Subject: Driverless flatbed transporter for the assembly halls

Hello,

We move machine frames between three halls with a crane and a tractor, and each move blocks an aisle. We want a driverless flatbed transporter with a bed that rises to take loads off stands. We expect to order 12 a year and aim for about EUR 180,000 each.

It must carry 8,000 kg on a bed of at least 6.0 x 1.5 m. A load's middle may lie 300 mm along and 100 mm across from the bed's middle. A single foot, 150 mm square, can bring 1.5 t down anywhere. The lowered bed may be 800 mm high at most, and must rise by at least 80 mm within 20 seconds.

The aisles allow 8 m of length and 2.1 m of width. There is no room to swing round, so it has to travel ahead, sideways and diagonally, and turn on the spot. Laden, we need 0.4 m/s, and slopes of 5 %. Our floor slabs take no more than 22 kN under any wheel, and rise or dip by up to 30 mm under a single wheel.

Some lanes have magnetic tape; elsewhere it must find its own way. It should drive laden for two hours on a charge, then recharge unattended, or from a plug.

People work beside it, so it must meet ISO 3691-4. The halls are dusty, wet at times, and between 5 and 40 °C: IP54, please.

If its drives fail, we must be able to tow it clear. If its power fails, we must still be able to raise the bed by hand. Our service crane limits the empty vehicle to 5.5 t.

Please send us a proposal.

Regards,
Head of Internal Logistics

The designer's answer:

## What the floor slabs allow

I plan with an empty mass of 4.5 t, so 12.5 t laden. The limit of 22 kN a wheel decides the wheel count.

- Four wheels: 12,500 x 9.81 / 4 = 30.7 kN each. Too much.
- Six wheels, with axles at 0 and ±2.5 m: 20.4 kN on average, and 24.6 kN with the load off centre as far as the brief allows. Too much.
- Eight wheels: 15.3 kN on average, and 18.2 kN off centre.

I design each wheel for 20 kN, which covers a load 400 mm along and 150 mm across from the middle.

| Question | Chosen | Alternative, and why it loses |
|---|---|---|
| Travel in all directions | eight Mecanum wheels | eight steered wheels need 16 motors instead of 8 |
| Uneven floor | hydraulic swing arms, linked in pairs | steel springs of 245 N/mm sink 40 mm under the load, and a 30 mm hump still adds about 5 kN to an inner wheel |
| Raising the bed | six hydraulic cylinders | screw jacks need motors of their own, while the suspension already needs a pump |
| Lift points | ends and middle | at the ends only, 8 t in the middle bends the deck's four long tubes at about 670 MPa |

## Eight driven wheels

Rolling resistance of 0.04, a 5 % slope and 0.15 m/s² ask (0.09 x 9.81 + 0.15) x 12,500 = 12.9 kN. That is 1.6 kN a wheel, or 307 N m at 190 mm radius. A 4.8 N m servo motor through a 100:1 planetary reducer gives 4.8 x 100 x 0.85 = 408 N m. At 3,000 rpm the wheel turns at 30 rpm, which is 0.60 m/s; the controller holds the vehicle to 0.50 m/s.

The 45° diagonal sets the ratio, as only four wheels drive there, and they turn √2 times as fast as the vehicle moves. That leaves 0.60 / √2 = 0.42 m/s before slip, where 120:1 would leave 0.35 m/s. Holding this speed up the slope asks 0.09 x 9.81 x 12,500 / 8 x 0.19 x √2 = 371 N m of each wheel. Setting off asks 307 x √2 = 434 N m for 0.42 / 0.15 = 2.8 s; the motors give 2.5 times their rating for 3 s.

Motor, reducer and wheel share one axis. The reducer's nose reaches into the wheel, so its taper roller bearings, rated at 30 kN radial, sit close under the 20 kN load. The encoder ends 13 mm short of the main beam.

Each wheel has seven rollers at 45°, 94 mm across, between two thick side plates. One roller may carry the whole wheel load. When that load runs near the roller's end, it puts 17 kN on that end of the 25 mm pin: 17 kN x 31 mm = 530 N m, or about 345 MPa, while the core of hardened 16MnCr5 yields at about 590 MPa. The tread is cast polyurethane of 95 Shore A, 23 mm thick at the crown. I estimate 7 to 9 MPa of mean floor pressure at 20 kN, near the upper end for this material.

## Arms that share the load

Each wheel hangs on an arm with its pivot 270 mm from the axle. A 63 mm cylinder pushes on the arm's horn, along a line that passes the pivot at about 165 mm, or 160 mm at the worst end of travel. It needs 20 x 266 / 160 = 33 kN, or 107 bar; the reliefs open at 160 bar. Its 50 mm stroke gives 80 mm at the wheel.

The two cylinders of each corner are linked while driving, so a hump under one wheel moves oil to its neighbour. The arm's 30 mm plate is bevelled from both faces and welded right through to its pivot tube, which is bored afterwards.

## A bed that rises level

The six cylinders have 187 cm² of piston area. The load and the 1.2 t deck need 90 kN / 187 cm² = 48 bar. If all 8 t stand over the middle pair, the load alone asks 126 bar; the pump gives 200. At 9 l/min, 100 mm takes 12.5 s.

With half the load midway between two lift stations, the deck's four 90 x 90 x 5 mm tubes bend at 39.2 x 2.93 / 4 = 28.7 kN m, or 167 MPa. Joists stand at 244 mm. A 1.5 t foot at mid-span bends one at 4.05 kN m / 18.2 cm³ = 222 MPa.

Four 59.5 mm posts take the side loads, and the cylinder rods float 4 mm any way. An emergency stop of 1.5 m/s² on a 5 % slope pushes with 9,200 x 1.99 = 18 kN. If only two posts touch, each bends at 9 kN x 292 mm = 2.6 kN m, or 128 MPa.

With the bed lowered, 123 mm stays free under the six rod heads, as an arm needs 120 mm. Rods and posts 25 mm shorter would leave only 98 mm.

## A frame that needs no big milling machine

Two 250 x 150 x 6 mm beams run the length. Eight tonnes in the middle give 78.5 x 3.7 / 4 = 73 kN m between the wheel pairs, or 117 MPa.

At 12 a year, and at this price, I avoid castings and any machining of the 6.9 m frame. Laser-cut members stand in slots of the floor plate and locate themselves. The frame's precise holes are made in loose pieces before welding. Each guide block is then set to its post with a shim and wide holes.

| Pieces | Material | Process |
|---|---|---|
| Main beams, deck tubes | S355 hollow section | sawn, welded |
| Cross members, lift seats, jacking lugs | S355 plate | laser cut, welded |
| Floor, walls, top plate, doors, covers | S235 sheet | laser cut; end walls bent |
| Swing arms | S355 plate | flame cut, milled |
| Wheel side plates | S355 | flame cut, milled |
| Roller cores | C45 | turned |
| Roller treads | polyurethane rubber | cast in a mould; 672 a year justify it |
| Roller pins | 16MnCr5 | turned, hardened, ground |
| Guide posts | C45 | ground, hard chromed |
| Pivot bushes | phosphor bronze | turned |
| Equipment plates | aluminium 6061-T6 | laser cut, drilled, some tapped |

Motors, reducers, cylinders, valves, battery, drives, scanners, contact edges and lifting rings are bought complete.

## Power, leads and stopping

The battery holds 51.2 V x 250 Ah = 12.8 kWh. A brush plate underneath or a socket charges it. Two tape sensors, a floor camera and two laser scanners guide the vehicle.

Cables and 28 hoses run between the main beams, through windows in the members. Welded plates and sealing grommets shut the wheel and lift bays off from the electrics.

When a scanner sees someone, the drives ramp down at 0.5 m/s², which takes 0.5² / (2 x 0.5) = 0.25 m. Should the speed limit fail, 0.60 m/s takes 0.36 m, which leaves 0.44 m of the scanners' 0.8 m field for response time. But their windows start 415 mm up, above the test bodies of ISO 3691-4 (200 mm lying, 400 mm upright), so the scanners must sit lower. Stop buttons and contact edges act at 1.5 m/s². That takes 83 mm, more than the edges' 18 mm of rubber yields, so they can't stand in for the scanners. The edges' aluminium rails grow 2.6 mm more than the steel wall over 6.5 m and 35 K, so their screws sit in slots.

## Assembly, service and recovery

The frame is welded and painted, and the deck is tried on to set the guide blocks. The lift cylinders go in from above, then the arms with their cylinders from below, and the drive units through the wheel arches. Wheels, pump and electrics follow; the deck comes last.

For hoisting, four rings fold into pockets and lie below the bed's surface. Eye bolts would stand 109 mm above it, and one left in by mistake could tip a load. The pocket's edge stops each ring short of upright, so it falls back by itself. If only two of the four chains pull, at 45°, the crane's limit of 5.5 t puts 5.5 / (2 x cos 45°) = 3.9 t on a ring, which is rated at 4 t in any direction. The 30 mm plate under it then bends at 38 kN x 120 mm / 4 = 1.14 kN m, or 63 MPa.

For service, four 16 mm pins through the posts block the raised deck, leaving about 245 mm above the covers. For towing, a key and a held enabling grip lift the brakes. Without current, a 20 cm³ hand pump raises the deck in 187 x 10 / 20 = 94 strokes.

## Against the brief

| Target | Verdict |
|---|---|
| 8,000 kg, off centre by 300 and 100 mm | met by calculation: deck tubes 167 x (1 + 300 / 1,465) x (1 + 100 / 700) = 230 MPa, beams at most 117 x (1 + 100 / 225) = 169 MPa, of 355 MPa; load test to come |
| 22 kN a wheel | met on a level floor: 18.2 kN, or 18.7 kN if the empty mass is 4.9 t; not shown on slopes and humps, for which 3.3 kN is left: what a 5 % slope and a 30 mm hump add against the 0.16 l accumulators must be worked out, and larger ones fitted if it is more |
| Bed 6.0 x 1.5 m | met: 6.87 x 1.67 m |
| 1.5 t foot anywhere | joists met, 222 MPa of 355; plate not shown: its bending between joists, and over the 84 x 90 mm pockets of the lifting rings, is to be worked out and tested |
| Lowered bed 800 mm | met: 711 mm |
| Rise 80 mm in 20 s | met: 100 mm in 12.5 s |
| 8 x 2.1 m | met: 7.02 x 1.82 m over the scanner shelves |
| All directions, 0.4 m/s, 5 % | met by calculation ahead and sideways: 0.50 m/s, 408 N m against 307; not shown on the 45° diagonal: 0.42 m/s before slip, 408 N m against 371, or 383 at 4.9 t empty; speed with slip to be tested, and faster motors fitted if it falls below 0.4 m/s; all eight wheels turn it on the spot, in a circle of 7.2 m, to be tested |
| 30 mm floor error | travel met, 80 mm; load sharing to be tested |
| Tape and free guidance | equipment fitted; to be tested |
| Two hours laden | about 2.4 h from 80 % of the charge at 4.2 kW (4.9 kN x 0.5 m/s at 70 % efficiency, and 0.7 kW for controls); to be tested |
| Recharging unattended or by plug | brush plate and socket fitted; to be tested |
| 5.5 t empty | met by estimate: 4.5 t, perhaps 4.9 t once all pieces are weighed |
| ISO 3691-4, IP54, 5 to 40 °C | detection of people missed until the scanners sit lower; the rest to be tested |
| Towing, raising by hand | provided; to be tested |
| 12 a year | met: only the treads need a mould |
| EUR 180,000 | not costed, which must be done before an offer; sawn sections, laser-cut plate, no machining of the frame and one pump for two jobs serve it |

These weak spots stay open:

- The treads work near their limit: their caster must confirm 9 MPa, or the rollers must grow.
- All four long deck tubes are butt welded at mid-length, where bending is high, so those welds need care, and their fatigue life must be worked out before release.
- Battery, power unit and electrical panels come out only with the deck craned off; whether this suits the buyer is still to be asked.

design.py (build123d, millimetres) builds the pieces and their assembly, and ends with product, the parts list, where each made piece names the folder of its shop programs. Its other words: bodies: what moves as one, the first standing still; joins: how the copies of a body hold; joints: a tree, each at 0 in the pose drawn; stops: copies that meet at the end of a range; loops: pins that close a linkage; couples: gears, screws, belts and cables; rolls: how it runs on the floor; cables: drawn only; order: each copy with the way it comes from, and how far; show: about six seconds of the product at work; along: threaded on before the wire is fixed; carries: the load of its use; yearly: how many are made in a year; spec: the ratings, loads, sizes and flows of such a product; drives: what moves each axis; tools: tool points with their payload. Part 1 of 5:

FILE: design.py
"""Heavy-load flatbed AGV, 8 t: eight Mecanum wheels on hydraulic swing arms, and a jacked deck."""

import math
from collections import defaultdict
from functools import cache

from build123d import *


# Body
LENGTH, WIDTH, CORNER = 6900, 1700, 70
BOTTOM, TOP = 112, 450  # lower and upper edge of the walls
WALL_T, WALL_BEND_R, WALL_RETURN = 5, 5, 45
FLOOR_T, ROOF_T = 5, 5
AXLES = (-2500, -1200, 1200, 2500)
ARCH_R, ARCH_Z = 200, 225
FLOOR_Z, ROOF_Z = BOTTOM + FLOOR_T, TOP - ROOF_T
INNER_X, INNER_Y = LENGTH / 2 - WALL_T, WIDTH / 2 - WALL_T
SIDE_L = LENGTH - 2 * (CORNER + WALL_RETURN)
WELD_GAP = 0.5
EDGE_BREAK, FINGER_HOLE = 0.3, 35  # outlines, and openings over this size, are dressed with a hand beveller after cutting

# Frame inside the walls
BEAM_W, BEAM_H, BEAM_T, BEAM_R, BEAM_Y, BEAM_L = 150, 250, 6, 12, 225, 5600
BEAM_END_L = INNER_X - BEAM_L / 2
MEMBER_T, PIVOT_MEMBER_T = 10, 15
BAY_SHORT, BAY_LONG = 225, 335  # from an axle to the two members of its wheel bay
MIDDLE_MEMBER_X, END_MEMBER_X = 150, 3030
CHANNEL_W, CHANNEL_H, CHANNEL_R = 230, 105, 25  # cable way at the foot of each member
TAB_Y, TAB_L, TAB_H, TAB_PLAY = 190, 60, 4, 0.4  # each member stands in two slots of the floor
JACK_LUG_Y, JACK_LUG_T, JACK_LUG_H, JACK_LUG_FOOT, JACK_LUG_EYE, JACK_LUG_EYE_Z = 610, 20, 58, 120, 26, 28  # for toe jacks, tow and lashing shackles
PASS_Y, PASS_Z, PASS_D, PASS_LEADS = 410, 330, 70, (-20, 2, 22)  # hole in a pivot member for the leads of encoder, motor and ride-height sensor
SPLASH_Y, SPLASH_T, SPLASH_H = 265, 5, ROOF_Z - BEAM_H - FLOOR_Z  # plates that shut the wheel and lift bays off, under the beams
SPLASH_HOLE, SPLASH_HOLE_Z, DRAIN_Y, DRAIN_D = 50, 150, 450, 12
HATCHES = {"Middle": (560, 750), "Drive": (1850, 540), "End": (3220, 310)}  # middle and length
HATCH_IN, HATCH_OUT, HATCH_MIDDLE, HATCH_R = 320, 800, 130, 12
PANEL_OPENING = (316, 206)
OPENINGS = {hatch: (length, 2 * HATCH_OUT) for hatch, (_, length) in HATCHES.items()} | {"Panel": PANEL_OPENING}
COVER_LAP, COVER_T, COVER_R, COVER_SCREW_LAP = 32, 2, 30, 23
GASKET_W, GASKET_T, COVER_RIM_IN, COVER_RIM_T = 12, 6, 14, 4  # the rim bears on the frame and sets the foam's squeeze
COVER_SCREW_Y, COVER_HOLE = (130, 460, 770), 6  # the holes leave 0.5 mm round each M5, for the scatter over a cover's diagonal
COVER_SCREWS = {"Middle": ((135,), COVER_SCREW_Y), "Drive": ((0,), COVER_SCREW_Y), "End": ((), COVER_SCREW_Y), "Panel": ((0, 140), (0,))}  # along x, along y
HANDLE_Y, HANDLE, HANDLE_WIRE, HANDLE_R, HANDLE_Z = 690, (120, 60), 6, 12, 3.6  # drop handle at each end of a cover
HANDLE_STRAP = (94, 36, 1.5)

# Deck and lift
DECK_Z = 615  # leaves 123 mm for an arm under the rod heads
DECK_STROKE = 100  # upward
DECK_TUBE, DECK_TUBE_T, DECK_TUBE_R = 90, 5, 10
DECK_PLATE_T, DECK_PLATE_INSET = 6, 14
DECK_TOP = DECK_Z + DECK_TUBE + DECK_PLATE_T
LIFT_X, LIFT_Y = 2930, 700
EYE_X = 2330
SEAT_W, SEAT_T, EYE_BLOCK_T = 120, 30, 30
SEAT_HOLE, ACCESS_D, ROD_FLOAT, ROD_END_PLAY = 36, 60, 4, 0.5  # each rod's head slides 4 mm any way under its seat, so the posts take the side loads
SLEEVE_FLANGE, SLEEVE_FLANGE_T = 50, 8  # the screw clamps the sleeve to the rod, and not the seat; its flange draws the deck down
SLIDE_BORE, SLIDE_D, SLIDE_T, SLIDE_SINK, SLIDE_PLAY = 38, 62, 1.5, 1, 0.2  # PTFE-faced thrust washer, ISO 6525
SLEEVE_D, SLEEVE_L, ROD_HEAD_Z = SEAT_HOLE - 2 * ROD_FLOAT, SEAT_T + SLIDE_T - SLIDE_SINK + ROD_END_PLAY, DECK_Z + SLIDE_SINK - SLIDE_T
WASHER = (17, 40, 6)  # DIN 7349 M16
STRINGER_Y = LIFT_Y - SEAT_W / 2 - DECK_TUBE / 2
STRINGER_L = LENGTH / 2 - DECK_TUBE
RIB_L = 2 * STRINGER_Y - DECK_TUBE  # a rib joins each pair of cylinders
JOIST_W, JOIST_T, JOIST_R, JOIST_BAYS = 50, 3, 6, 12
LIFT_SEAT_L, LIFT_SEAT_W, LIFT_SEAT_T = 2 * MIDDLE_MEMBER_X - MEMBER_T, 200, 20
LIFT_SEAT_SHIFT = LIFT_X - (END_MEMBER_X - MIDDLE_MEMBER_X)
LIFT_BASE, LIFT_BASE_T, LIFT_BOLTS = 130, 20, 96
LIFT_BORE, LIFT_ROD, LIFT_TUBE, LIFT_H, PISTON_L, LIFT_BED = 63, 40, 78, 330, 35, 45
LIFT_GLAND, LIFT_GLAND_H = 88, 30  # stands out of the top plate
LIFT_PORT, LIFT_HEAD = (0, -72, 45), (56, 24)
PORT_BLOCK, CYLINDER_PORTS = 60, (-15, 15)  # piston side and rod side, G3/8, on every cylinder
LIFT_WELL = 280  # opening in the top plate over each lift bay, for a hand and a spanner
POST_D, POST_L, POST_TAP, POST_TAPER = 59.5, 390, 34, (2, 4)
POST_SEAT_T, POST_SOCKET = 75, 55  # the socket bears the bending, the screw only holds the post in
GUIDE_Z, GUIDE_PLAY = 415, 0.5  # one short bush a post, in which it can lean as the laden deck bows
GUIDE_SHIM_T, GUIDE_HOLE = 2, 22  # each guide block is set to its post: along by a shim picked from 0.5 to 4 mm, across in wide holes
GUIDE_BUSH_D, GUIDE_FLANGE, GUIDE_FLANGE_T, GUIDE_PRESS = 75, 90, 7.5, 0.04
LOCK_HOLE, LOCK_Z = 16.2, TOP + 12 - DECK_STROKE  # cross hole of a post, which clears the top plate when the deck is up
LOCK_STOW, LOCK_STOW_HOLE = (2800, 822), 20  # between jobs each pin hangs in the top plate, beside its post
EYE_WIRE, EYE_SIDE, EYE_BEND, EYE_AXIS, EYE_FOOT = 16, 64, 16, 12, (30, 32, 29)  # weld-on lifting ring, 4 t
EYE_SINK, EYE_OPENING, EYE_BACK = 30, (84, 90), 36  # its pocket, smaller than a load's foot; the hinge lies off the pocket's middle

# Detent pin, 30 kN: four of them, through the guide posts, block the raised deck
LOCK_D = 16  # pin diameter
LOCK_GRIP = 100  # grip length, shoulder to ball
LOCK_TIP = 15  # length past the grip
LOCK_BALL = 6  # ball diameter
LOCK_OUT = 1.2  # how far the ball stands out
LOCK_SHOULDER = 22  # shoulder diameter
LOCK_ST = 4  # shoulder thickness
LOCK_TAB = 12  # height of the flattened end above the shoulder
LOCK_TT = 7  # thickness of the flattened end
LOCK_EYE = 3.7  # hole for the ring
LOCK_WIRE = 2.6  # ring wire
LOCK_RING = 40  # ring, outer diameter
LOCK_EYE_Z = LOCK_ST + LOCK_TAB - LOCK_EYE / 2 - 1.5

# Mecanum wheel; z runs outward from its middle plane
WHEEL_R, WHEEL_FACE_Y = 190, 845
PLATE_D, PLATE_BORE, PLATE_IN, PLATE_OUT, PLATE_EDGE = 362, 144, 55, 105, 2
RIM_BEVEL = 8  # rides up a floor step when the wheel travels sideways
OUTER_DISH, INNER_DISH = (206, 17), (190, 15)  # recess in each plate's outside: diameter, depth
WHEEL_Y = WHEEL_FACE_Y - PLATE_OUT
ROLLERS, ROLLER_ANGLE, ROLLER_CIRCLE_R, ROLLER_L = 7, 45, 143, 215  # one roller bears the wheel's 2 t
ROLLER_R, ROLLER_END_R = WHEEL_R - ROLLER_CIRCLE_R, 33.2  # this barrel makes a circle in side view
TREAD_L, TREAD_EDGE = 192, 1.5  # 23 mm thick at the crown and 13 at the ends: 6 to 8 MPa on the floor at 16 kN, 7 to 9 at 20 kN
CORE_D, CORE_END_D, CORE_LAND, CORE_BORE = 48, 45, 40, 30
CORE_WAIST, CORE_CONE = 40, 40  # the tread lies in a waist behind each end flange, so the flanges take the traction off the bond
NEEDLE_BORE, NEEDLE_D, NEEDLE_L, NEEDLE_PLAY = 25, 32, 30, 0.02  # sealed drawn cup HK 2530-2RS, ISO 3245
THRUST_BORE, THRUST_D, THRUST_T, THRUST_SINK = 25.2, 42, 5, 9.5  # needle thrust cage AXK 2542, ISO 3031, on a housing washer GS 81105, sunk in the core
RACE_D, RACE_T, RACE_EDGE, ROLLER_PLAY = 41.8, 5, 0.3, 0.4  # hardened thrust ring, which stands still on the plate's seat
O_RING, O_RING_CORD, O_GROOVE_D, O_GROOVE_W = 39, 1.5, 39.5, 2  # ISO 3601; it seals the thrust bearing's grease in
NEEDLE_SEAT, NEEDLE_SINK = NEEDLE_D - 0.02, THRUST_SINK + 0.5  # the cup's seat is N6
NEEDLE_SEAT_L, THRUST_AT = NEEDLE_SINK + NEEDLE_L + 1, ROLLER_L / 2 - THRUST_SINK
ROLLER_SEAT = THRUST_AT + THRUST_T + RACE_T + ROLLER_PLAY / 2
POCKETS = ((48.5, 82), (38.5, 98.5), (25.5, ROLLER_SEAT))  # the steps of a roller's pocket: radius and floor
NOTCH_R, NOTCH_L = 14.5, 60
# The pin floats in two short holes of 25 H7: with their play it leans 7 mrad, so the holes may be 1.5 mm out of line
PIN_D, PIN_JOURNAL, PIN_SINK, PIN_OUT, PIN_END_PLAY = 24.99, 24.9, 11, 120, 0.4
PIN_TAPER, PIN_THREAD, PIN_TAP = (0.8, 2), 8, 12  # lead-in of the tip; thread for a puller
RETAINER_AT, RETAINER_D, RETAINER_L = 17.5, 6, 10  # flange bolt DIN 6921, whose flange laps the pin's end
RETAINER_FLANGE, RETAINER_FLANGE_T, RETAINER_AF, RETAINER_H = 14.2, 1.1, 10, 6.6
HUB_D, HUB_RECESS, HUB_FACE, HUB_EYE = 186, 4, 75, 40
CAP_D, CAP_T, CAP_Z, CAP_TAP = OUTER_DISH[0] - 2, 2, PLATE_OUT - OUTER_DISH[1], 9  # the hub cap lies in the outer recess, over the wheel's screws
TIE_R, TIES, TIE_DEEP = 82.5, 6, 20
TOOLING_R, TOOLING_D = 104, 6.6  # holes that hold the inner plate on the mill
WHEEL_DOWEL_D, WHEEL_DOWEL_L, WHEEL_DOWEL_HOLE = 8, 20, 8.1  # tight in the hub and free in the plate, which the register alone centres
OUTPUT_D, OUTPUT_SINK, OUTPUT_BOLT_R, OUTPUT_BOLTS = 120, 8, 48, 10  # the reducer's output flange
SLIP = 0.04  # comes off each shaft

# Wheel drive
ARM_T, ARM_Y = 30, 590
REDUCER_Y = ARM_Y + ARM_T / 2
REDUCER_PILOT, REDUCER_FLANGE, REDUCER_FLANGE_T, REDUCER_BOLT_R, REDUCER_BOLTS = 180, 250, 15, 113, 8
PILOT_BORE = REDUCER_PILOT + 0.1  # middle of H10, as the mill holds it
REDUCER_NOSE_D, REDUCER_NOSE, REDUCER_TAIL_D, REDUCER_TAIL, REDUCER_STAGE = 140, 170, 176, 35, 60
REDUCER_OUT, INPUT_D, SUN_D, SUN_L, RATIO = WHEEL_Y + PLATE_IN - REDUCER_Y, 44, 54, 20, 100
MOTOR_Y = REDUCER_Y - REDUCER_TAIL
MOTOR_W, MOTOR_SPIGOT, MOTOR_BOLT_R, MOTOR_SHAFT = 130, 110, 72.5, 22  # 130 mm servo flange, IEC 60072
MOTOR_FLANGE_T, MOTOR_L, SHAFT_L, ROTOR_D, KEY_W, KEY_TOP = 14, 165, 55, 70, 6, 13.5
BRAKE_D, BRAKE_L, ENCODER_D, ENCODER_L = 120, 42, 70, 50
POWER_PLUG, ENCODER_PLUG = (58, 40), (-48, 17)  # M40 and M17 elbows: height above the axis, size. They pass the arm's bore
PLUG_REACH, PLUG_BEHIND = 30, MOTOR_L + BRAKE_L + ENCODER_L / 2

# Suspension; x runs from the axle to the pivot, y up
PIVOT, HORN, ANCHOR = (270, 10), (-30, 172), (290, 175)
ARM_RING_R, ARM_BOSS_R, HORN_R, HORN_ROOT, HORN_ROOT_R = 135, 62, 35, (-58, 65), 60
TUBE_D, TUBE_STEP_D, TUBE_SPIGOT_D, TUBE_L, TUBE_Y = 95, 90, 89.8, 250, 630
WELD_BEVEL = 14  # on both faces of the arm, so that the tube is welded right through
NIPPLE_AT = 50
TUBE_SHOULDER, TUBE_CONE = REDUCER_Y - TUBE_Y - WELD_BEVEL - (TUBE_STEP_D - TUBE_SPIGOT_D) / 2, (TUBE_D - TUBE_SPIGOT_D) / 2  # the shoulder seats in the outer bevel
BUSH_D, BUSH_L, BUSH_FLANGE, BUSH_FLANGE_T, BUSH_PRESS, BUSH_PLAY = 60, 40, 76, 5, 0.09, 0.1  # pressing takes 0.08 of the play
PIVOT_D, PIVOT_PLAY, END_PLAY = 50, 0.15, 0.5  # both blocks stand on one levelled plate; with this play it may bow 0.28 mm between them
BLOCK_T, BLOCK_W, BLOCK_NOSE, BLOCK_FOOT, BLOCK_CORNER = 40, 130, 50, BAY_LONG - PIVOT[0], 28
GUIDE_X = AXLES[-1] + BAY_SHORT + MEMBER_T + GUIDE_SHIM_T + BLOCK_FOOT
BLOCK_BOLTS, BLOCK_TAP, BLOCK_DOWEL_D, BLOCK_DOWEL_DEEP = 90, 30, 12, 15
BLOCK_OFFSET = TUBE_L / 2 + BUSH_FLANGE_T + END_PLAY + BLOCK_T / 2
KEEPER_T, KEEPER_SLOT, KEEPER_W, KEEPER_FROM, KEEPER_TO, KEEPER_X, KEEPER_BOLTS = 6, 6.4, 64, 19, 55, 39, 40
PIVOT_STUB = 16
PIVOT_L = 2 * BLOCK_OFFSET + BLOCK_T + PIVOT_STUB
RAM_BORE, RAM_ROD, RAM_TUBE, RAM_STROKE, RAM_END, RAM_BED = 63, 35, 76, 50, 235, 80
RAM_L = math.dist(HORN, ANCHOR)
ARM_SWING, RAM_SWING = (-8.8, 8.6), (-7.9, 8.3)  # what the stroke gives: 80 mm at the wheel
FORK_W, FORK_R, FORK_GAP, FORK_DEEP, FORK_BACK = 64, 32, ARM_T + 2.2, 40, 55
RAM_PORT = (85, 20, 53)
CLEVIS_D, CLEVIS_PLAY, CLEVIS_HEAD, CLEVIS_HEAD_T, CLEVIS_L = 30, SLIP, 40, 6, 71
CLIP_GROOVE, CLIP_SLOT, CLIP_T, CLIP_D, CLIP_GAP, CLIP_AT = 28.6, 1.6, 1.5, 36, 4, FORK_W + 0.3  # DIN 471, 30 x 1.5
BALL_D, BALL_RING, BALL_W, BALL_SPACER, BALL_L = 47, 18, 22, 35, ARM_T + 2  # spherical plain bearing GE 30, ISO 12240-1, between spacer rings
BALL_SEAT = BALL_D - 0.02  # M7
LUG_H, TENON_H, TENON_L, TENON_PLAY = 110, 50, 12, 1  # the tenon is plug welded in the pivot member

# Grease nipple DIN 71412 A M6
GREASE_NIPPLE_D = 6  # thread, major diameter
GREASE_NIPPLE_DEEP = 5.5  # length of the thread
GREASE_NIPPLE_AF = 7  # hexagon, across flats
GREASE_NIPPLE_BODY = 3  # height of the hexagon
GREASE_NIPPLE_ANGLE = 0  # the head's lean from the thread's axis
GREASE_NIPPLE_Z = 3  # height at which the head's axis leaves the thread's
GREASE_NIPPLE_OUT = 0  # along the head's axis to its foot
GREASE_NIPPLE_HEAD = 6.5  # diameter of the head's bead, which the coupler grips

# Doors; x runs to the hinges, y up, z outward
DOORS = (-1850, -500, 500, 1850)
DOOR_W, DOOR_H, DOOR_Z, DOOR_GAP, DOOR_T, DOOR_R = 540, 240, 290, 2, 4, 6
FRAME_LAP, FRAME_IN, FRAME_T, SPACER_LAP, SPACER_T = 18, 15, 3, 14, 5
SEAL_W, SEAL_H, SEAL_WALL, SEAL_IN, SEAL_R = 11, 6.5, 1.5, 9, 14  # hollow D section, 9 high when free, as the shut door squeezes it
FRAME_DEEP = WALL_T + SPACER_T
HINGE_D, HINGE_L, HINGE_PIN, HINGE_LIFT, HINGE_PITCH, HINGE_FOOT = 12, 60, 7, 22, 140, (16, 25, 3)
HINGE_X = (DOOR_W - DOOR_GAP) / 2
LATCH_X, LATCH_W, LATCH_H, LATCH_T, LATCH_D, LATCH_SPINDLE, CAM_L, CAM_T, CAM_RAMP = -230, 26, 76, 4, 20, 10, 38, 4, (6, 3)
DOOR_SWING = 180

# Contact edges
EDGE_H, RAIL_DEEP, RAIL_WEB, RAIL_LEG, EDGE_DEEP = 24, 8, 3, 2, 26
EDGE_Z = BOTTOM + EDGE_H / 2
SIDE_EDGE_L, END_EDGE_L = 6740, 1540
SIDE_EDGE_SCREWS, END_EDGE_SCREWS = (250, 850, 1850, 2850, 3250), (220, 650)
SIDE_EDGE_LEAD, END_EDGE_LEAD, EDGE_LEAD_D = 3150, 520, 8
RAIL_SLOT = 6  # a rail's slots are so much longer than wide, for the scatter of their pitch and the aluminium's growth on the steel wall

# Corners; y is the height, z runs out of the wall
FITTING_Z, STOP_X, SONAR_X, SONAR_Y = 405, 3220, 3290, 600
BUTTON_HOLE, BUTTON_D, BUTTON_COLLAR, BUTTON_DEEP = 22.3, 22, 29.5, 47  # IEC 60947-5-1, 22 mm
STOP_HEAD, STOP_RISE = 40, 39
SONAR_D, SONAR_HOLE, SONAR_HEAD, SONAR_L = 30, 30.5, 40, 55
LAMP_Z, LAMP_W, LAMP_H, LAMP_T, LAMP_LENS, LAMP_SCREWS, LAMP_LEAD_D = 228, 54, 116, 14, 42, 90, 12
SHELF_Z, SHELF_T, SHELF_W, SHELF_R, SHELF_OUT, SHELF_TOP, SHELF_BOLTS, SHELF_BOLT_Z = 378, 5, 84, 28, 112, 446, 54, 426
SCANNER_D, SCANNER_OUT, SCANNER_BASE, SCANNER_NECK, SCANNER_NECK_D, SCANNER_CAP, SCANNER_BOLTS = 100, 62, 32, 102, 36, 28, 50
SCANNER_LEAD_Z, SCANNER_LEAD_D, SHELF_WINDOW = 406, 20, 25
AERIAL_Z, AERIAL_D, AERIAL_H, AERIAL_STUD = 395, 64, 42, 20

# Control panel in the far wall
PANEL_X, PANEL_Z = 500, 290
WELL = tuple(size + 2 * COVER_LAP + 4 for size in PANEL_OPENING)
WELL_DEEP, WELL_T, WELL_FRAME_T = 60, 3, 5
DISPLAY_AT, DISPLAY, DISPLAY_HOLE, DISPLAY_RIM = (-65, 30), (140, 100), (140.6, 100.6), 8
KEY_AT, RESET_AT, SOCKET_AT, SOCKET_D, SOCKET_HOLE, SOCKET_DEEP = (60, 70), (120, 70), (90, 10), 48, 48.5, 40
PANEL_STOP_AT, GRIP_SOCKET_AT, GRIP_SOCKET_D, GRIP_SOCKET_DEEP, GRIP_PLUG = (125, -65), (65, -65), 16, 20, (20, 30)
GRIP_AT, GRIP, GRIP_HOLDER, GRIP_HOLDER_T, GRIP_SCREWS = (-65, -66), (170, 50, 40), (70, 62, 38), 10, 44  # enabling grip for towing, and its holder

# Equipment on the floor
DRIVE_X, DRIVE_Y, DRIVE_PITCH, DRIVE, DRIVE_BOLTS = 1850, 590, 190, (130, 200, 70), (100, 226)
COOLING = (380, 270, 10)
BATTERY_AT, BATTERY, BATTERY_BOLTS, FOOT_T = (-610, -560), (580, 440, 280), (606, 360), 5
PUMP_AT, PUMP_BOLTS, PUMP_AXIS = (500, -690), (90, 170), 115
PUMP_BLOCK, PUMP_MOTOR, PUMP_TANK = (120, 130, 180), (125, 230), (200, 340)
HAND_PUMP, HAND_PUMP_FORK, HAND_PUMP_PIN, HAND_PUMP_SWING = (44, 120, 44), (27, 36), 10, 35  # on the pump block, behind a near door
LEVER_D, LEVER_L, PUMP_HANDLE, PUMP_HANDLE_AT, PUMP_CLIPS = 26, 36, (20, 360), (62, -79, 194), (110, 330)  # its handle is clipped to the tank
VALVES_AT, VALVES, VALVES_BOLTS, PORT_PITCH, PORT_Z = (570, -475), (500, 150, 90), (530, 50), 35, (28, 63)
ACCUMULATORS, ACCUMULATOR = [(x, -30) for x in (-35, 45, 125, 205)], (74, 103)
SOLENOID = (30, 60)
POWER_AT, POWER_PLATE, POWER_BOLTS = (-560, 590), (700, 380, 10), (670, 350)
SWITCH_Y = 100
SWITCHGEAR = {"Main fuse": (270, (110, 50, 40), 90), "Isolator": (110, (80, 80, 70), 56)}  # place, case, stud pitch
CONTACTORS, CONTACTOR, CONTACTOR_STUDS = (-10, -100, -190, -280), (70, 66, 80), 40  # main, pump, brush plate, charging socket
BARS = {"Fuse distributor": ((-150, -130), (330, 70, 45)), "Busbar": ((-132, -45), (330, 30, 30))}  # plus and minus: place, case
BAR_STUDS, BAR_PITCH = 9, 36
SMALL_FUSES_AT, SMALL_FUSES = (200, 2), (110, 40, 40)
CONVERTER_AT, CONVERTER = (200, -80), (190, 100, 50)
EAR, STUD_H = 12, 14  # screw to case, and height of a terminal stud
TRAY_T, TRAY_R, TRAY_LIP = 2, 2, 22
BOX_AT, BOX, BOX_PLATE, BOX_BOLTS = (540, 500), (480, 260, 160), (440, 220, 8), (410, 190)
SOCKETS, SOCKET_PITCH, SOCKET_Z, SOCKET_WINDOW, SOCKET_BOLTS = 10, 40, 80, (400, 110), 424  # three rows, with room for fingers, behind the control panel
CONTROLLER_AT, CONTROLLER = (-125, 20), (130, 110, 45)
RAIL_AT, RAIL_L, RAIL_BOLTS, RAIL_W, RAIL_H = (-2.5, 25), 110, 70, 35, 7.5  # EN 60715 top-hat rail
RELAY, EXPANSION_W, RELAY_GAP = (45, 99, 90), 17.5, 1
RAIL_X = {"expansion": -RELAY[0] - RELAY_GAP, "relay": (EXPANSION_W - RELAY[0]) / 2, "protector": (EXPANSION_W + RELAY[0]) / 2 + RELAY_GAP}  # side by side, from the rail's middle
BOARD_AT, BOARD, BOARD_R, BOARD_BOLTS, BOARD_HOLE, STANDOFF_H = (125, 20), (140, 110, 1.6), 3, (130, 100), 3.2, 10
NODE_X, NODE_Y, NODE, NODE_PITCH = 3200, 520, (60, 180, 30), (30, 40)
TAPE_X, TAPE, TAPE_BOLTS = 3250, (36, 180, 62), 150
CAMERA_X, CAMERA, CAMERA_WINDOW, CAMERA_PLUG_Z = 3315, (56, 56, 70), 36, 40
BRUSH_AT, BRUSH, BRUSH_BOLTS, BRUSH_LEADS = (-560, 345), (260, 120, 34), (220, 80), 70
LEAD_HOLE = 20

# Cable ways
CROSS_Z, POWER_LANE_Z, DATA_LANE_Z, SIGNAL_LANE_Z, OIL_LANE_Z, LANE_PITCH, LANES, RAMP, DROP_Y = 129, 150, 162, 172, (190, 206), 14, 15, 170, 350
MAIN, HEAVY, FEED, SUPPLY, MOTOR_LEAD = 22, 13, 11, 9, 16  # diameters: 150 mm2, 50 mm2, 35 mm2, 2 x 4 mm2, 4 x 6 mm2 with brake pair
HOSE, PUMP_HOSE = 13, 14  # DN6, and compact DN8
TRUNK, LEAD, THIN_LEAD, WIRE = 8, 5, 4, 3  # multicore
TWIN_LEADS = (-3.2, 3.2)  # where supply and Ethernet leave a scanner or a wireless bridge
STRAP = 8  # laminated copper of 160 mm2, drawn round by its thickness
GROMMET_BEAD = 0.4  # catches behind the panel
# Sealing grommets: hole, waist (larger, so that the rubber is squeezed), panel, lip, its thickness, and place and diameter of each lead
GROMMETS = {"Motor lead grommet": (PASS_D, 75, PIVOT_MEMBER_T, 84, 3, tuple(zip(PASS_LEADS, (TRUNK, MOTOR_LEAD, LEAD)))),
            "Hose grommet": (SPLASH_HOLE, 53.4, SPLASH_T, 60, 2, [(x, HOSE) for x in CYLINDER_PORTS]),
            "Lift grommet": (SPLASH_HOLE, 53.4, SPLASH_T, 60, 2, [(x, HOSE) for x in CYLINDER_PORTS] + [(0, LEAD)]),
            "Scanner grommet": (SCANNER_LEAD_D, 21.2, WALL_T, 24, 2, [(x, LEAD) for x in TWIN_LEADS]),
            "Edge grommet": (EDGE_LEAD_D, 8.8, WALL_T, 12, 1.5, ((0, THIN_LEAD),))}

# Test weights on the deck: place, size, corner radius
WEIGHTS = {"Left": ((-2700, 100), (840, 840, 380), 130), "Middle": ((400, 80), (1440, 860, 400), 60), "Right": ((2830, -320), (680, 580, 300), 40)}

# Metric screws: pitch, clearance hole (ISO 273)
PITCH = {3: 0.5, 4: 0.7, 5: 0.8, 6: 1, 8: 1.25, 10: 1.5, 12: 1.75, 16: 2}
CLEAR = {3: 3.4, 4: 4.5, 5: 5.5, 6: 6.6, 8: 9, 10: 11, 12: 13.5, 16: 17.5}
CAP_HEAD = {3: (5.5, 2.5), 4: (7, 3), 5: (8.5, 4), 6: (10, 5), 8: (13, 6), 10: (16, 8), 12: (18, 10), 16: (24, 14)}  # head, key
BUTTON_HEAD = {5: (9.5, 2.75, 3)}  # head, its height, key
CLINCH, CLINCH_H, CLINCH_SHANK = {4: (5.4, 7.9), 5: (6.4, 8.7)}, 2, 0.9  # self-clinching nuts: hole, body
LEAD_IN = 1

ABOVE = (Align.CENTER, Align.CENTER, Align.MIN)
BELOW = (Align.CENTER, Align.CENTER, Align.MAX)
UP, DOWN, AHEAD, LEFT = Vector(0, 0, 1), Vector(0, 0, -1), Vector(1, 0, 0), Vector(0, 1, 0)
SIDES = (-1, 1)


def frame(at, z, x=None):
    return Plane(origin=at, x_dir=x, z_dir=z).location


def grid(size, at=(0, 0)):
    """The corners of a rectangle of holes."""
    return [(at[0] + i * size[0] / 2, at[1] + j * size[1] / 2) for i in SIDES for j in SIDES]


def pair(span, at=(0, 0), along=0):
    """Two holes, along x (0) or y (1)."""
    return [(at[0] + s * span / 2 * (along == 0), at[1] + s * span / 2 * (along == 1)) for s in SIDES]


def ring(radius, count, start=0):
    """The holes of a bolt circle."""
    return [(radius * math.cos(a), radius * math.sin(a)) for a in (math.radians(start + 360 * k / count) for k in range(count))]


def mirrored(values):
    return sorted({s * v for v in values for s in SIDES})


def holes(points, d):
    """Round holes in the open sketch."""
    with Locations(*points):
        Circle(d / 2, mode=Mode.SUBTRACT)


def tapped(d, deep):
    """A blind thread down from each open location, with its tap drill two pitches deeper."""
    Cylinder(d / 2, deep, align=BELOW, mode=Mode.SUBTRACT)
    Cylinder((d - PITCH[d]) / 2, deep + 2 * PITCH[d], align=BELOW, mode=Mode.SUBTRACT)


def break_edges(*faces):
    """On these faces of the open plate: the outline and the openings that a hand meets."""
    wires = [wire for face in faces for wire in face.wires() if max(wire.bounding_box().size) > FINGER_HOLE]
    chamfer([edge for wire in wires for edge in wire.edges()], EDGE_BREAK)


def turned(profile):
    """A round piece about z, from its (radius, height) corners."""
    with BuildPart() as piece:
        with BuildSketch(Plane.XZ):
            with BuildLine():
                Polyline(*profile, close=True)
            make_face()
        revolve(axis=Axis.Z)
    return piece.part


def belt(a, ra, b, rb):
    """The corners of the straight flanks between two circles."""
    way, lean = math.atan2(b[1] - a[1], b[0] - a[0]), math.acos((ra - rb) / math.dist(a, b))
    return [(c[0] + r * math.cos(way + s * lean), c[1] + r * math.sin(way + s * lean)) for c, r, s in ((a, ra, -1), (b, rb, -1), (b, rb, 1), (a, ra, 1))]


def cut_corners(x, y, corner):
    """A rectangle of half-sizes x and y, with its corners cut at 45 degrees."""
    half = [(x - corner, -y), (x, corner - y), (x, y - corner), (x - corner, y)]
    return half + [(-a, -b) for a, b in half]


def toward_pivot(axle):
    """Each arm's pivot lies toward the bay that holds its servo drive."""
    return 1 if math.copysign(DRIVE_X, axle) > axle else -1


MITRE_ANGLE = 22.5
MITRE = math.tan(math.radians(MITRE_ANGLE))
INNER_CORNER = CORNER - WALL_T * (1 - MITRE)
LIFTS = [(x, s * LIFT_Y) for x in (-LIFT_X, 0, LIFT_X) for s in SIDES]
GUIDES, EYES, LOCKS = grid((2 * GUIDE_X, 2 * LIFT_Y)), grid((2 * EYE_X, 2 * LIFT_Y)), grid([2 * v for v in LOCK_STOW])
DRIVE_BAYS, NODES = grid((2 * DRIVE_X, 2 * DRIVE_Y)), grid((2 * NODE_X, 2 * NODE_Y))
COOLING_HOLES = [p for at in pair(DRIVE_PITCH) for p in grid(DRIVE_BOLTS, at)]
TIE_HOLES, CAP_HOLES, TOOLING_HOLES, WHEEL_DOWEL = ring(TIE_R, TIES, 30), ring(TIE_R, TIES), ring(TOOLING_R, ROLLERS), (-TIE_R, 0)
REDUCER_HOLES, MOTOR_HOLES, OUTPUT_HOLES = ring(REDUCER_BOLT_R, REDUCER_BOLTS, 22.5), ring(MOTOR_BOLT_R, 4, 45), ring(OUTPUT_BOLT_R, OUTPUT_BOLTS)
KEEPER_HOLES = pair(KEEPER_BOLTS, (KEEPER_X, 0), 1)
PIVOT_BLOCKS = [(s * (TUBE_Y + t * BLOCK_OFFSET), WHEEL_R + PIVOT[1]) for s in SIDES for t in SIDES]
GUIDE_BLOCKS = pair(2 * LIFT_Y, (0, GUIDE_Z))
# The members of each half, from the middle outward: piece, inner face, thickness
STATIONS = [("Cross member", MIDDLE_MEMBER_X - MEMBER_T / 2, MEMBER_T), ("Cross member", AXLES[-2] - BAY_SHORT - MEMBER_T, MEMBER_T),
            ("Pivot member", AXLES[-2] + BAY_LONG, PIVOT_MEMBER_T), ("Pivot member", AXLES[-1] - BAY_LONG - PIVOT_MEMBER_T, PIVOT_MEMBER_T),
            ("Guide member", AXLES[-1] + BAY_SHORT, MEMBER_T), ("Cross member", END_MEMBER_X - MEMBER_T / 2, MEMBER_T)]


def ears(size, at=(0, 0), along=0):
    """The two fixing holes of a bought case."""
    return pair(size[along] + 2 * EAR, at, along)


def lip_holes(size):
    """The screws in the two long lips of a folded tray."""
    return grid((size[0] - 60, size[1] + TRAY_LIP))


def cover_holes(opening, x=0):
    """The screws round an opening."""
    (length, width), (along_x, along_y) = OPENINGS[opening], COVER_SCREWS[opening]
    return ([(x + s * (length / 2 + COVER_SCREW_LAP), v) for s in SIDES for v in mirrored(along_y)]
            + [(x + u, s * (width / 2 + COVER_SCREW_LAP)) for s in SIDES for u in mirrored(along_x)])


POWER_HOLES = ([p for x, size, _ in SWITCHGEAR.values() for p in ears(size, (x, SWITCH_Y), 1)] + [p for x in CONTACTORS for p in ears(CONTACTOR, (x, SWITCH_Y), 1)]
               + [p for at, size in BARS.values() for p in ears(size, at)] + ears(CONVERTER, CONVERTER_AT) + ears(SMALL_FUSES, SMALL_FUSES_AT))
FLOOR_TAPS = ([(x + u, y + v) for x, y in DRIVE_BAYS for u, v in COOLING_HOLES] + grid(POWER_BOLTS, POWER_AT) + grid(BOX_BOLTS, BOX_AT)
              + [p for at in NODES for p in ears(NODE, at)] + ears(CAMERA, (CAMERA_X, 0)))
FLOOR_BOLTS = grid(BATTERY_BOLTS, BATTERY_AT) + grid(PUMP_BOLTS, PUMP_AT) + grid(VALVES_BOLTS, VALVES_AT)
UNDER_FLOOR_SCREWS = [p for s in SIDES for p in pair(TAPE_BOLTS, (s * TAPE_X, 0), 1)] + pair(BRUSH_BOLTS[0], BRUSH_AT)
SIDE_EDGE_HOLES, END_EDGE_HOLES = ([(x, EDGE_Z) for x in mirrored(screws)] for screws in (SIDE_EDGE_SCREWS, END_EDGE_SCREWS))
END_SONARS = pair(2 * SONAR_Y, (0, FITTING_Z))
COVER_TAPS = [p for hatch, (middle, _) in HATCHES.items() for s in SIDES for p in cover_holes(hatch, s * middle)]
HOSE_X = ANCHOR[0] - RAM_PORT[0]  # from an axle to its hose
CONTROL_TAPS = {5: ears(CONTROLLER, CONTROLLER_AT, 1), 4: pair(RAIL_BOLTS, RAIL_AT), 3: grid(BOARD_BOLTS, BOARD_AT)}


# ---------------------------------------------------------------- chassis


def box_section(width, height, wall, radius, length):
    """A length of hollow section, centred on the x axis."""
    with BuildPart() as tube:
        with BuildSketch(Plane.YZ):
            RectangleRounded(width, height, radius)
            RectangleRounded(width - 2 * wall, height - 2 * wall, radius - wall, mode=Mode.SUBTRACT)
        extrude(amount=length / 2, both=True)
    return tube.part


@cache
def make_main_beam():
    return box_section(BEAM_W, BEAM_H, BEAM_T, BEAM_R, BEAM_L)


@cache
def make_beam_end():
    return box_section(BEAM_W, BEAM_H, BEAM_T, BEAM_R, BEAM_END_L)


@cache
def make_floor():
    bay_y = BEAM_Y + BEAM_W / 2
    with BuildPart() as floor:
        with BuildSketch():
            Polygon(*cut_corners(INNER_X, INNER_Y, INNER_CORNER + 2), align=None)
            with Locations(*[(x + toward_pivot(x) * (BAY_LONG - BAY_SHORT) / 2, s * INNER_Y) for x in AXLES for s in SIDES]):
                RectangleRounded(BAY_LONG + BAY_SHORT, 2 * (INNER_Y - bay_y), HATCH_R, mode=Mode.SUBTRACT)  # wheel bays
            for _, x, thickness in STATIONS:
                with Locations(*grid((2 * x + thickness, 2 * TAB_Y))):
                    Rectangle(thickness + TAB_PLAY, TAB_L + TAB_PLAY, mode=Mode.SUBTRACT)
            holes(FLOOR_TAPS, 5)
            holes([(x, math.copysign(DRAIN_Y, y)) for x, y in LIFTS], DRAIN_D)  # drains of the lift bays
            holes(FLOOR_BOLTS, CLEAR[8])
            holes(UNDER_FLOOR_SCREWS, CLEAR[6])
            holes(pair(2 * TAPE_X) + pair(BRUSH_LEADS, BRUSH_AT), LEAD_HOLE)
            holes([(CAMERA_X, 0)], CAMERA_WINDOW)
        extrude(amount=FLOOR_T)
        break_edges(*floor.faces().filter_by(Plane.XY))
    return floor.part


def member(thickness, *patterns, lugs=()):
    """A cross plate: x runs across the vehicle, y is the height above the ground. Each pattern is its places and their diameter."""
    with BuildPart() as plate:
        with BuildSketch():
            with Locations((0, (FLOOR_Z + ROOF_Z) / 2)):
                Rectangle(2 * INNER_Y, ROOF_Z - FLOOR_Z)
            with Locations(*pair(2 * TAB_Y, (0, FLOOR_Z))):
                Rectangle(TAB_L, 2 * TAB_H)
            with Locations(*pair(2 * BEAM_Y, (0, ROOF_Z))):
                RectangleRounded(BEAM_W + 2 * WELD_GAP, 2 * BEAM_H, BEAM_R - 2, mode=Mode.SUBTRACT)
            with Locations((0, FLOOR_Z)):
                RectangleRounded(CHANNEL_W, 2 * CHANNEL_H, CHANNEL_R, mode=Mode.SUBTRACT)
            if lugs:
                with Locations(*lugs):
                    Rectangle(ARM_T + TENON_PLAY, TENON_H + TENON_PLAY, mode=Mode.SUBTRACT)
            for points, d in patterns:
                holes(points, d)
        extrude(amount=thickness)
    return plate.part


@cache
def make_cross_member():
    return member(MEMBER_T)


@cache
def make_guide_member():
    return member(MEMBER_T, ([p for at in GUIDE_BLOCKS for p in pair(BLOCK_BOLTS, at)], GUIDE_HOLE))


@cache
def make_pivot_member():
    bolts = [p for at in PIVOT_BLOCKS for p in pair(BLOCK_BOLTS, at, 1)]
    return member(PIVOT_MEMBER_T, (bolts, CLEAR[16]), (PIVOT_BLOCKS, BLOCK_DOWEL_D), (pair(2 * PASS_Y, (0, PASS_Z)), PASS_D), lugs=pair(2 * ARM_Y, (0, WHEEL_R + ANCHOR[1])))


@cache
def make_jacking_lug():
    """Hangs from y = 0, under both members of an end lift bay."""
    half = LIFT_SEAT_L / 2 + MEMBER_T
    with BuildPart() as lug:
        with BuildSketch() as outline:
            Polygon((-half, 0), (-half, -MEMBER_T), (-JACK_LUG_FOOT / 2, -JACK_LUG_H), (JACK_LUG_FOOT / 2, -JACK_LUG_H), (half, -MEMBER_T), (half, 0), align=None)
            fillet(outline.vertices().group_by(Axis.Y)[0], JACK_LUG_T)
            holes([(0, -JACK_LUG_EYE_Z)], JACK_LUG_EYE)
        extrude(amount=JACK_LUG_T)
        break_edges(*lug.faces().filter_by(Plane.XY))
    return lug.part


def splash_plate(start, end, hose):
    """Upright between floor and beam: x runs along the vehicle, y is the height."""
    with BuildPart() as plate:
        with BuildSketch():
            with Locations((start, FLOOR_Z)):
                Rectangle(end - start, SPLASH_H, align=Align.MIN)
            holes([(hose, SPLASH_HOLE_Z)], SPLASH_HOLE)
        extrude(amount=SPLASH_T)
    return plate.part


@cache
def make_wheel_bay_plate():
    return splash_plate(-BAY_SHORT, BAY_LONG, HOSE_X)


@cache
def make_lift_bay_plate():
    return splash_plate(-LIFT_SEAT_L / 2, LIFT_SEAT_L / 2, LIFT_SEAT_SHIFT)


def lift_seat(shift):
    with BuildPart() as seat:
        with BuildSketch():
            Rectangle(LIFT_SEAT_L, LIFT_SEAT_W)
            holes(grid((LIFT_BOLTS, LIFT_BOLTS), (shift, 0)), 12)
        extrude(amount=LIFT_SEAT_T)
    return seat.part


@cache
def make_middle_lift_seat():
    return lift_seat(0)


@cache
def make_end_lift_seat():
    return lift_seat(LIFT_SEAT_SHIFT)


def seat_mouth(plate):
    """The upper edge of a spherical bearing's seat."""
    return plate.edges().filter_by(GeomType.CIRCLE).filter_by(lambda edge: math.isclose(edge.radius, BALL_SEAT / 2)).sort_by(Axis.Z)[-1]


@cache
def make_anchor_lug():
    foot = BAY_LONG - ANCHOR[0]
    with BuildPart() as lug:
        with BuildSketch():
            Circle(HORN_R)
            Polygon((0, -HORN_R), (foot - 15, -HORN_R), (foot, -LUG_H / 2), (foot, LUG_H / 2), (foot - 15, HORN_R), (0, HORN_R), align=None)
            with Locations((foot, 0)):
                Rectangle(2 * TENON_L, TENON_H)
            holes([(0, 0)], BALL_SEAT)
        extrude(amount=ARM_T)
        chamfer(seat_mouth(lug), LEAD_IN)
    return lug.part


def side_wall(doors, panel=False):
    """x runs along the vehicle as seen from outside, y is the height."""
    with BuildPart() as wall:
        with BuildSketch():
            with Locations((0, (BOTTOM + TOP) / 2)):
                Rectangle(SIDE_L, TOP - BOTTOM)
            with Locations(*[(x, ARCH_Z / 2) for x in AXLES]):
                SlotCenterToCenter(ARCH_Z, 2 * ARCH_R, rotation=90, mode=Mode.SUBTRACT)
            with Locations(*[(x, DOOR_Z) for x in doors]):
                RectangleRounded(DOOR_W, DOOR_H, DOOR_R + DOOR_GAP, mode=Mode.SUBTRACT)
            if panel:
                with Locations((-PANEL_X, PANEL_Z)):
                    Rectangle(*WELL, mode=Mode.SUBTRACT)
            holes(pair(2 * STOP_X, (0, FITTING_Z)), BUTTON_HOLE)
            holes(pair(2 * SONAR_X, (0, FITTING_Z)), SONAR_HOLE)
            holes(SIDE_EDGE_HOLES, 5)
            holes([(SIDE_EDGE_LEAD, EDGE_Z)], EDGE_LEAD_D)
        extrude(amount=WALL_T)
        break_edges(*wall.faces().filter_by(Plane.XY))
    return wall.part


FAR_DOORS = [x for x in DOORS if x != -PANEL_X]


@cache
def make_near_wall():
    return side_wall(DOORS)


@cache
def make_far_wall():
    return side_wall(FAR_DOORS, panel=True)


def corner_face(side):
    """On the end wall: the outside of a cut corner, at the ground."""
    return frame((side * (WIDTH - CORNER) / 2, 0, WALL_T - CORNER / 2), (side, 0, 1), (1, 0, -side))


# Holes of the end wall's corners, by side: place and diameter
CORNER_HOLES = {s: [((0, LAMP_Z), LAMP_LEAD_D), *[(p, CLEAR[5]) for p in pair(LAMP_SCREWS, (0, LAMP_Z), 1)]] for s in SIDES}
CORNER_HOLES[-1].append(((0, AERIAL_Z), AERIAL_STUD + 0.5))
CORNER_HOLES[1].append(((0, SCANNER_LEAD_Z), SCANNER_LEAD_D))
SHELF_HOLES = pair(SHELF_BOLTS, (0, SHELF_BOLT_Z))


@cache
def make_end_wall():
    """x runs across the vehicle, y is the height, z runs outward from the inner face."""
    back = WALL_T - CORNER - WALL_RETURN
    with BuildPart() as wall:
        with BuildSketch(Plane.XZ.offset(-BOTTOM)):
            for half, face, corner, radius, mode in ((WIDTH / 2, WALL_T, CORNER, WALL_BEND_R + WALL_T, Mode.ADD), (INNER_Y, 0, INNER_CORNER, WALL_BEND_R, Mode.SUBTRACT)):
                with BuildLine():
                    FilletPolyline((-half, back), (-half, face - corner), (corner - half, face), (half - corner, face), (half, face - corner), (half, back), radius=radius)
                    Line((half, back), (-half, back))
                make_face(mode=mode)
        extrude(amount=TOP - BOTTOM, dir=(0, 1, 0))
        break_edges(*wall.faces().filter_by(Plane.XZ))
        with BuildSketch():
            with Locations(*END_SONARS):
                Circle(SONAR_HOLE / 2)
            with Locations(*END_EDGE_HOLES):
                Circle(5 / 2)
            with Locations((END_EDGE_LEAD, EDGE_Z)):
                Circle(EDGE_LEAD_D / 2)
        extrude(amount=WALL_T, mode=Mode.SUBTRACT)
        for side, at, d in [(s, *hole) for s in SIDES for hole in CORNER_HOLES[s]] + [(1, at, 5) for at in SHELF_HOLES]:
            with Locations(corner_face(side) * Pos(*at)):
                Cylinder(d / 2, 3 * WALL_T, mode=Mode.SUBTRACT)
    return wall.part


@cache
def make_top_plate():
    with BuildPart() as plate:
        with BuildSketch():
            Polygon(*cut_corners(INNER_X, INNER_Y, INNER_CORNER + 2), align=None)
            for middle, length in HATCHES.values():
                with Locations(*grid((2 * middle, HATCH_IN + HATCH_OUT))):
                    RectangleRounded(length, HATCH_OUT - HATCH_IN, HATCH_R, mode=Mode.SUBTRACT)
                with Locations(*pair(2 * middle)):
                    RectangleRounded(length, 2 * HATCH_MIDDLE, HATCH_R, mode=Mode.SUBTRACT)
            holes(COVER_TAPS, 5)
            holes(LOCKS, LOCK_STOW_HOLE)
            with Locations(*[(lift_bay(x), math.copysign(HATCH_IN + HATCH_OUT, y) / 2) for x, y in LIFTS]):
                RectangleRounded(LIFT_WELL, HATCH_OUT - HATCH_IN, HATCH_R, mode=Mode.SUBTRACT)
        extrude(amount=ROOF_T)
        break_edges(plate.faces().sort_by(Axis.Z)[-1])
    return plate.part


def round_opening(opening, lap, mode=Mode.ADD):
    """In the open sketch: an opening's outline, grown by lap."""
    RectangleRounded(*[size + 2 * lap for size in OPENINGS[opening]], min(COVER_R, HATCH_R + lap), mode=mode)


def cover(opening):
    with BuildPart() as sheet:
        with BuildSketch():
            round_opening(opening, COVER_LAP)
            holes(cover_holes(opening), COVER_HOLE)
        extrude(amount=COVER_T)
        break_edges(sheet.faces().sort_by(Axis.Z)[-1])
    return sheet.part


def cover_rim(opening):
    with BuildPart() as rim:
        with BuildSketch():
            round_opening(opening, COVER_LAP)
            round_opening(opening, COVER_RIM_IN, Mode.SUBTRACT)
            holes(cover_holes(opening), COVER_HOLE)
        extrude(amount=COVER_RIM_T)
    return rim.part


def gasket(opening):
    """Closed-cell foam, as thick as it is cut."""
    with BuildPart() as foam:
        with BuildSketch():
            round_opening(opening, GASKET_W)
            round_opening(opening, 0, Mode.SUBTRACT)
        extrude(amount=GASKET_T)
    return foam.part


@cache
def make_middle_cover():
    return cover("Middle")


@cache
def make_middle_rim():
    return cover_rim("Middle")


@cache
def make_middle_gasket():
    return gasket("Middle")


@cache
def make_drive_cover():
    return cover("Drive")


@cache
def make_drive_rim():
    return cover_rim("Drive")


@cache
def make_drive_gasket():
    return gasket("Drive")


@cache
def make_end_cover():
    return cover("End")


@cache
def make_end_rim():
    return cover_rim("End")


@cache
def make_end_gasket():
    return gasket("End")


@cache
def make_panel_rim():
    return cover_rim("Panel")


@cache
def make_panel_gasket():
    return gasket("Panel")


@cache
def make_door():
    with BuildPart() as door:
        with BuildSketch():
            RectangleRounded(DOOR_W - 2 * DOOR_GAP, DOOR_H - 2 * DOOR_GAP, DOOR_R)
            holes([(LATCH_X, 0)], LATCH_D + 0.3)
        extrude(amount=DOOR_T)
        break_edges(*door.faces().filter_by(Plane.XY))
    return door.part


def door_ring(lap, reach, thickness):
    """Laps the wall round a door's opening, and reaches into it."""
    with BuildPart() as rim:
        with BuildSketch():
            RectangleRounded(DOOR_W + 2 * lap, DOOR_H + 2 * lap, DOOR_R)
            RectangleRounded(DOOR_W - 2 * reach, DOOR_H - 2 * reach, DOOR_R + DOOR_GAP, mode=Mode.SUBTRACT)
        extrude(amount=thickness)
    return rim.part

@cache
def make_door_frame():
    return door_ring(FRAME_LAP, FRAME_IN, FRAME_T)


@cache
def make_door_spacer():
    return door_ring(SPACER_LAP, 0, SPACER_T)


@cache
def make_door_seal():  # 60 N a metre when shut, 50 N on the latch
    with BuildSketch() as run:
        RectangleRounded(DOOR_W - 2 * SEAL_IN, DOOR_H - 2 * SEAL_IN, SEAL_R)
    with BuildPart() as seal:
        for inset, mode in ((0, Mode.ADD), (SEAL_WALL, Mode.SUBTRACT)):
            with BuildSketch(Plane.YZ) as section:
                with Locations((DOOR_H / 2 - SEAL_IN, SEAL_H / 2)):
                    Rectangle(SEAL_W - 2 * inset, SEAL_H - 2 * inset)
                fillet(section.vertices().group_by(Axis.Y)[-1], SEAL_H / 2 - inset)
            sweep(path=run.sketch.wire(), mode=mode)
    return seal.part


@cache
def make_scanner_shelf():
    """Folded angle: x across, y out from the corner, z up from the shelf's underside."""
    height = SHELF_TOP - SHELF_Z
    with BuildPart() as shelf:
        with BuildSketch(Plane.YZ) as section:
            Polygon((0, 0), (SHELF_OUT, 0), (SHELF_OUT, SHELF_T), (SHELF_T, SHELF_T), (SHELF_T, height), (0, height), align=None)
            fillet(section.vertices().sort_by_distance((SHELF_T, SHELF_T))[0], WALL_BEND_R)
            fillet(section.vertices().sort_by_distance((0, 0))[0], WALL_BEND_R + SHELF_T)
        extrude(amount=SHELF_W / 2, both=True)
        fillet(shelf.edges().filter_by(Axis.Z).group_by(Axis.Y)[-1], SHELF_R)
        with Locations(*pair(SCANNER_BOLTS, (0, SCANNER_OUT))):
            Cylinder(CLEAR[5] / 2, 3 * SHELF_T, mode=Mode.SUBTRACT)
        with BuildSketch(Plane.XZ):
            with Locations(*[(x, z - SHELF_Z) for x, z in SHELF_HOLES]):
                Circle(CLEAR[5] / 2)
            with Locations((0, SCANNER_LEAD_Z - SHELF_Z)):
                Circle(SHELF_WINDOW / 2)
        extrude(amount=-SHELF_T, mode=Mode.SUBTRACT)
    return shelf.part


# ---------------------------------------------------------------- deck


def deck_tube(length, mitres=()):
    """Deck section whose outer face, at -y, has this length; mitres names the ends that meet a corner."""
    with BuildPart() as tube:
        add(box_section(DECK_TUBE, DECK_TUBE, DECK_TUBE_T, DECK_TUBE_R, length))
        for end in mitres:
            split(bisect_by=Plane(origin=(end * length / 2, -DECK_TUBE / 2, 0), z_dir=(-end, -MITRE, 0)), keep=Keep.TOP)
    return tube.part


RIM_SIDE_L, RIM_END_L, RIM_CORNER_L = LENGTH / 2 - CORNER, WIDTH - 2 * CORNER, CORNER * math.sqrt(2)


@cache
def make_rim_side():
    return deck_tube(RIM_SIDE_L, (1,))


@cache
def make_rim_end():
    return deck_tube(RIM_END_L, SIDES)


@cache
def make_rim_corner():
    return deck_tube(RIM_CORNER_L, SIDES)


@cache
def make_stringer():
    return deck_tube(STRINGER_L)


@cache
def make_deck_rib():
    return deck_tube(RIB_L)


@cache
def make_deck_joist():
    return box_section(JOIST_W, DECK_TUBE, JOIST_T, JOIST_R, RIB_L)


@cache
def make_deck_plate():
    with BuildPart() as plate:
        with BuildSketch():
            Polygon(*cut_corners(LENGTH / 2 - DECK_PLATE_INSET, WIDTH / 2 - DECK_PLATE_INSET, CORNER - DECK_PLATE_INSET * (1 - MITRE)), align=None)
            holes(LIFTS + GUIDES, ACCESS_D)  # for the screws of rods and posts
            with Locations(*EYES):
                RectangleRounded(*EYE_OPENING, HATCH_R, mode=Mode.SUBTRACT)  # pockets of the lifting rings
        extrude(amount=DECK_PLATE_T)
        break_edges(plate.faces().sort_by(Axis.Z)[-1])
    return plate.part


@cache
def make_rod_seat():
    with BuildPart() as seat:
        Box(SEAT_W, SEAT_W, SEAT_T, align=ABOVE)
        Cylinder(SEAT_HOLE / 2, SEAT_T, align=ABOVE, mode=Mode.SUBTRACT)
        Cylinder((SLIDE_D + SLIDE_PLAY) / 2, SLIDE_SINK, align=ABOVE, mode=Mode.SUBTRACT)
    return seat.part


@cache
def make_rod_sleeve():
    bore, shank, flange, c = CLEAR[16] / 2, SLEEVE_D / 2, SLEEVE_FLANGE / 2, LEAD_IN / 2
    return turned([(bore, -SLEEVE_L), (shank - c, -SLEEVE_L), (shank, c - SLEEVE_L), (shank, 0), (flange, 0), (flange, SLEEVE_FLANGE_T - LEAD_IN), (flange - LEAD_IN, SLEEVE_FLANGE_T), (bore, SLEEVE_FLANGE_T)])


@cache
def make_post_seat():
    with BuildPart() as seat:
        Box(SEAT_W, SEAT_W, POST_SEAT_T, align=ABOVE)
        Cylinder(POST_D / 2, POST_SOCKET, align=ABOVE, mode=Mode.SUBTRACT)
        chamfer(seat.edges().filter_by(GeomType.CIRCLE).sort_by(Axis.Z)[0], LEAD_IN)
        Hole(CLEAR[16] / 2)
    return seat.part


@cache
def make_eye_block():
    with BuildPart() as block:
        Box(SEAT_W, SEAT_W, EYE_BLOCK_T, align=ABOVE)
    return block.part


LOCK_AT = LOCK_Z - DECK_Z - POST_SOCKET


@cache
def make_guide_post():
    r = (POST_D - SLIP) / 2
    with BuildPart() as post:
        add(turned([(0, -POST_L), (r - POST_TAPER[0], -POST_L), (r, POST_TAPER[1] - POST_L), (r, -LEAD_IN), (r - LEAD_IN, 0), (0, 0)]))
        tapped(16, POST_TAP)
        with Locations(frame((0, 0, LOCK_AT), LEFT)):
            Cylinder(LOCK_HOLE / 2, POST_D, mode=Mode.SUBTRACT)
    return post.part


def block(bore):
    """Bearing block: the bore runs along z, the foot looks along +x."""
    with BuildPart() as body:
        with BuildSketch() as outline:
            with Locations(((BLOCK_FOOT - BLOCK_NOSE) / 2, 0)):
                Rectangle(BLOCK_FOOT + BLOCK_NOSE, BLOCK_W)
            chamfer(outline.vertices().group_by(Axis.X)[0], BLOCK_CORNER)
            holes([(0, 0)], bore)
        extrude(amount=BLOCK_T / 2, both=True)
        chamfer(body.edges().filter_by(GeomType.CIRCLE), LEAD_IN)
        with Locations(*[frame((BLOCK_FOOT, s * BLOCK_BOLTS / 2, 0), AHEAD) for s in SIDES]):
            tapped(16, BLOCK_TAP)
    return body.part


@cache
def make_guide_block():
    return block(GUIDE_BUSH_D)


@cache
def make_guide_shim():
    return drilled_plate((BLOCK_W, BLOCK_T, GUIDE_SHIM_T), (pair(BLOCK_BOLTS), CLEAR[16]))


@cache
def make_guide_bush():
    bore, seat, flange, foot = (POST_D + GUIDE_PLAY) / 2, (GUIDE_BUSH_D + GUIDE_PRESS) / 2, GUIDE_FLANGE / 2, GUIDE_FLANGE_T - BUSH_L
    return turned([(bore, foot + LEAD_IN), (bore + LEAD_IN, foot), (seat - 0.5, foot), (seat, foot + 1.5), (seat, 0), (flange, 0),
                   (flange, GUIDE_FLANGE_T), (bore + LEAD_IN, GUIDE_FLANGE_T), (bore, GUIDE_FLANGE_T - LEAD_IN)])


@cache
def make_flanged_bush():
    bore, seat, flange = (PIVOT_D + BUSH_PLAY) / 2, (BUSH_D + BUSH_PRESS) / 2, BUSH_FLANGE / 2
    return turned([(bore, LEAD_IN - BUSH_L), (bore + LEAD_IN, -BUSH_L), (seat - 0.5, -BUSH_L), (seat, 1.5 - BUSH_L), (seat, 0), (flange, 0),
                   (flange, BUSH_FLANGE_T), (bore + LEAD_IN, BUSH_FLANGE_T), (bore, BUSH_FLANGE_T - LEAD_IN)])


# ---------------------------------------------------------------- suspension


@cache
def make_swing_arm():
    with BuildPart() as arm:
        with BuildSketch():
            for at, radius in (((0, 0), ARM_RING_R), (PIVOT, ARM_BOSS_R), (HORN, HORN_R)):
                with Locations(at):
                    Circle(radius)
            Polygon(*belt((0, 0), ARM_RING_R, PIVOT, ARM_BOSS_R), align=None)
            Polygon(*belt(HORN_ROOT, HORN_ROOT_R, HORN, HORN_R), align=None)
            holes([(0, 0)], PILOT_BORE)
            holes([PIVOT], TUBE_STEP_D)
            holes([HORN], BALL_SEAT)
        extrude(amount=ARM_T)
        chamfer([edge for face in arm.faces().filter_by(Plane.XY) for edge in face.outer_wire().edges()], EDGE_BREAK)
        chamfer(seat_mouth(arm), LEAD_IN)
        chamfer(arm.edges().filter_by(GeomType.CIRCLE).filter_by(lambda edge: math.isclose(edge.radius, TUBE_STEP_D / 2)), WELD_BEVEL)
        with Locations(*REDUCER_HOLES):
            Cylinder(10 / 2, ARM_T, align=ABOVE, mode=Mode.SUBTRACT)
    return arm.part
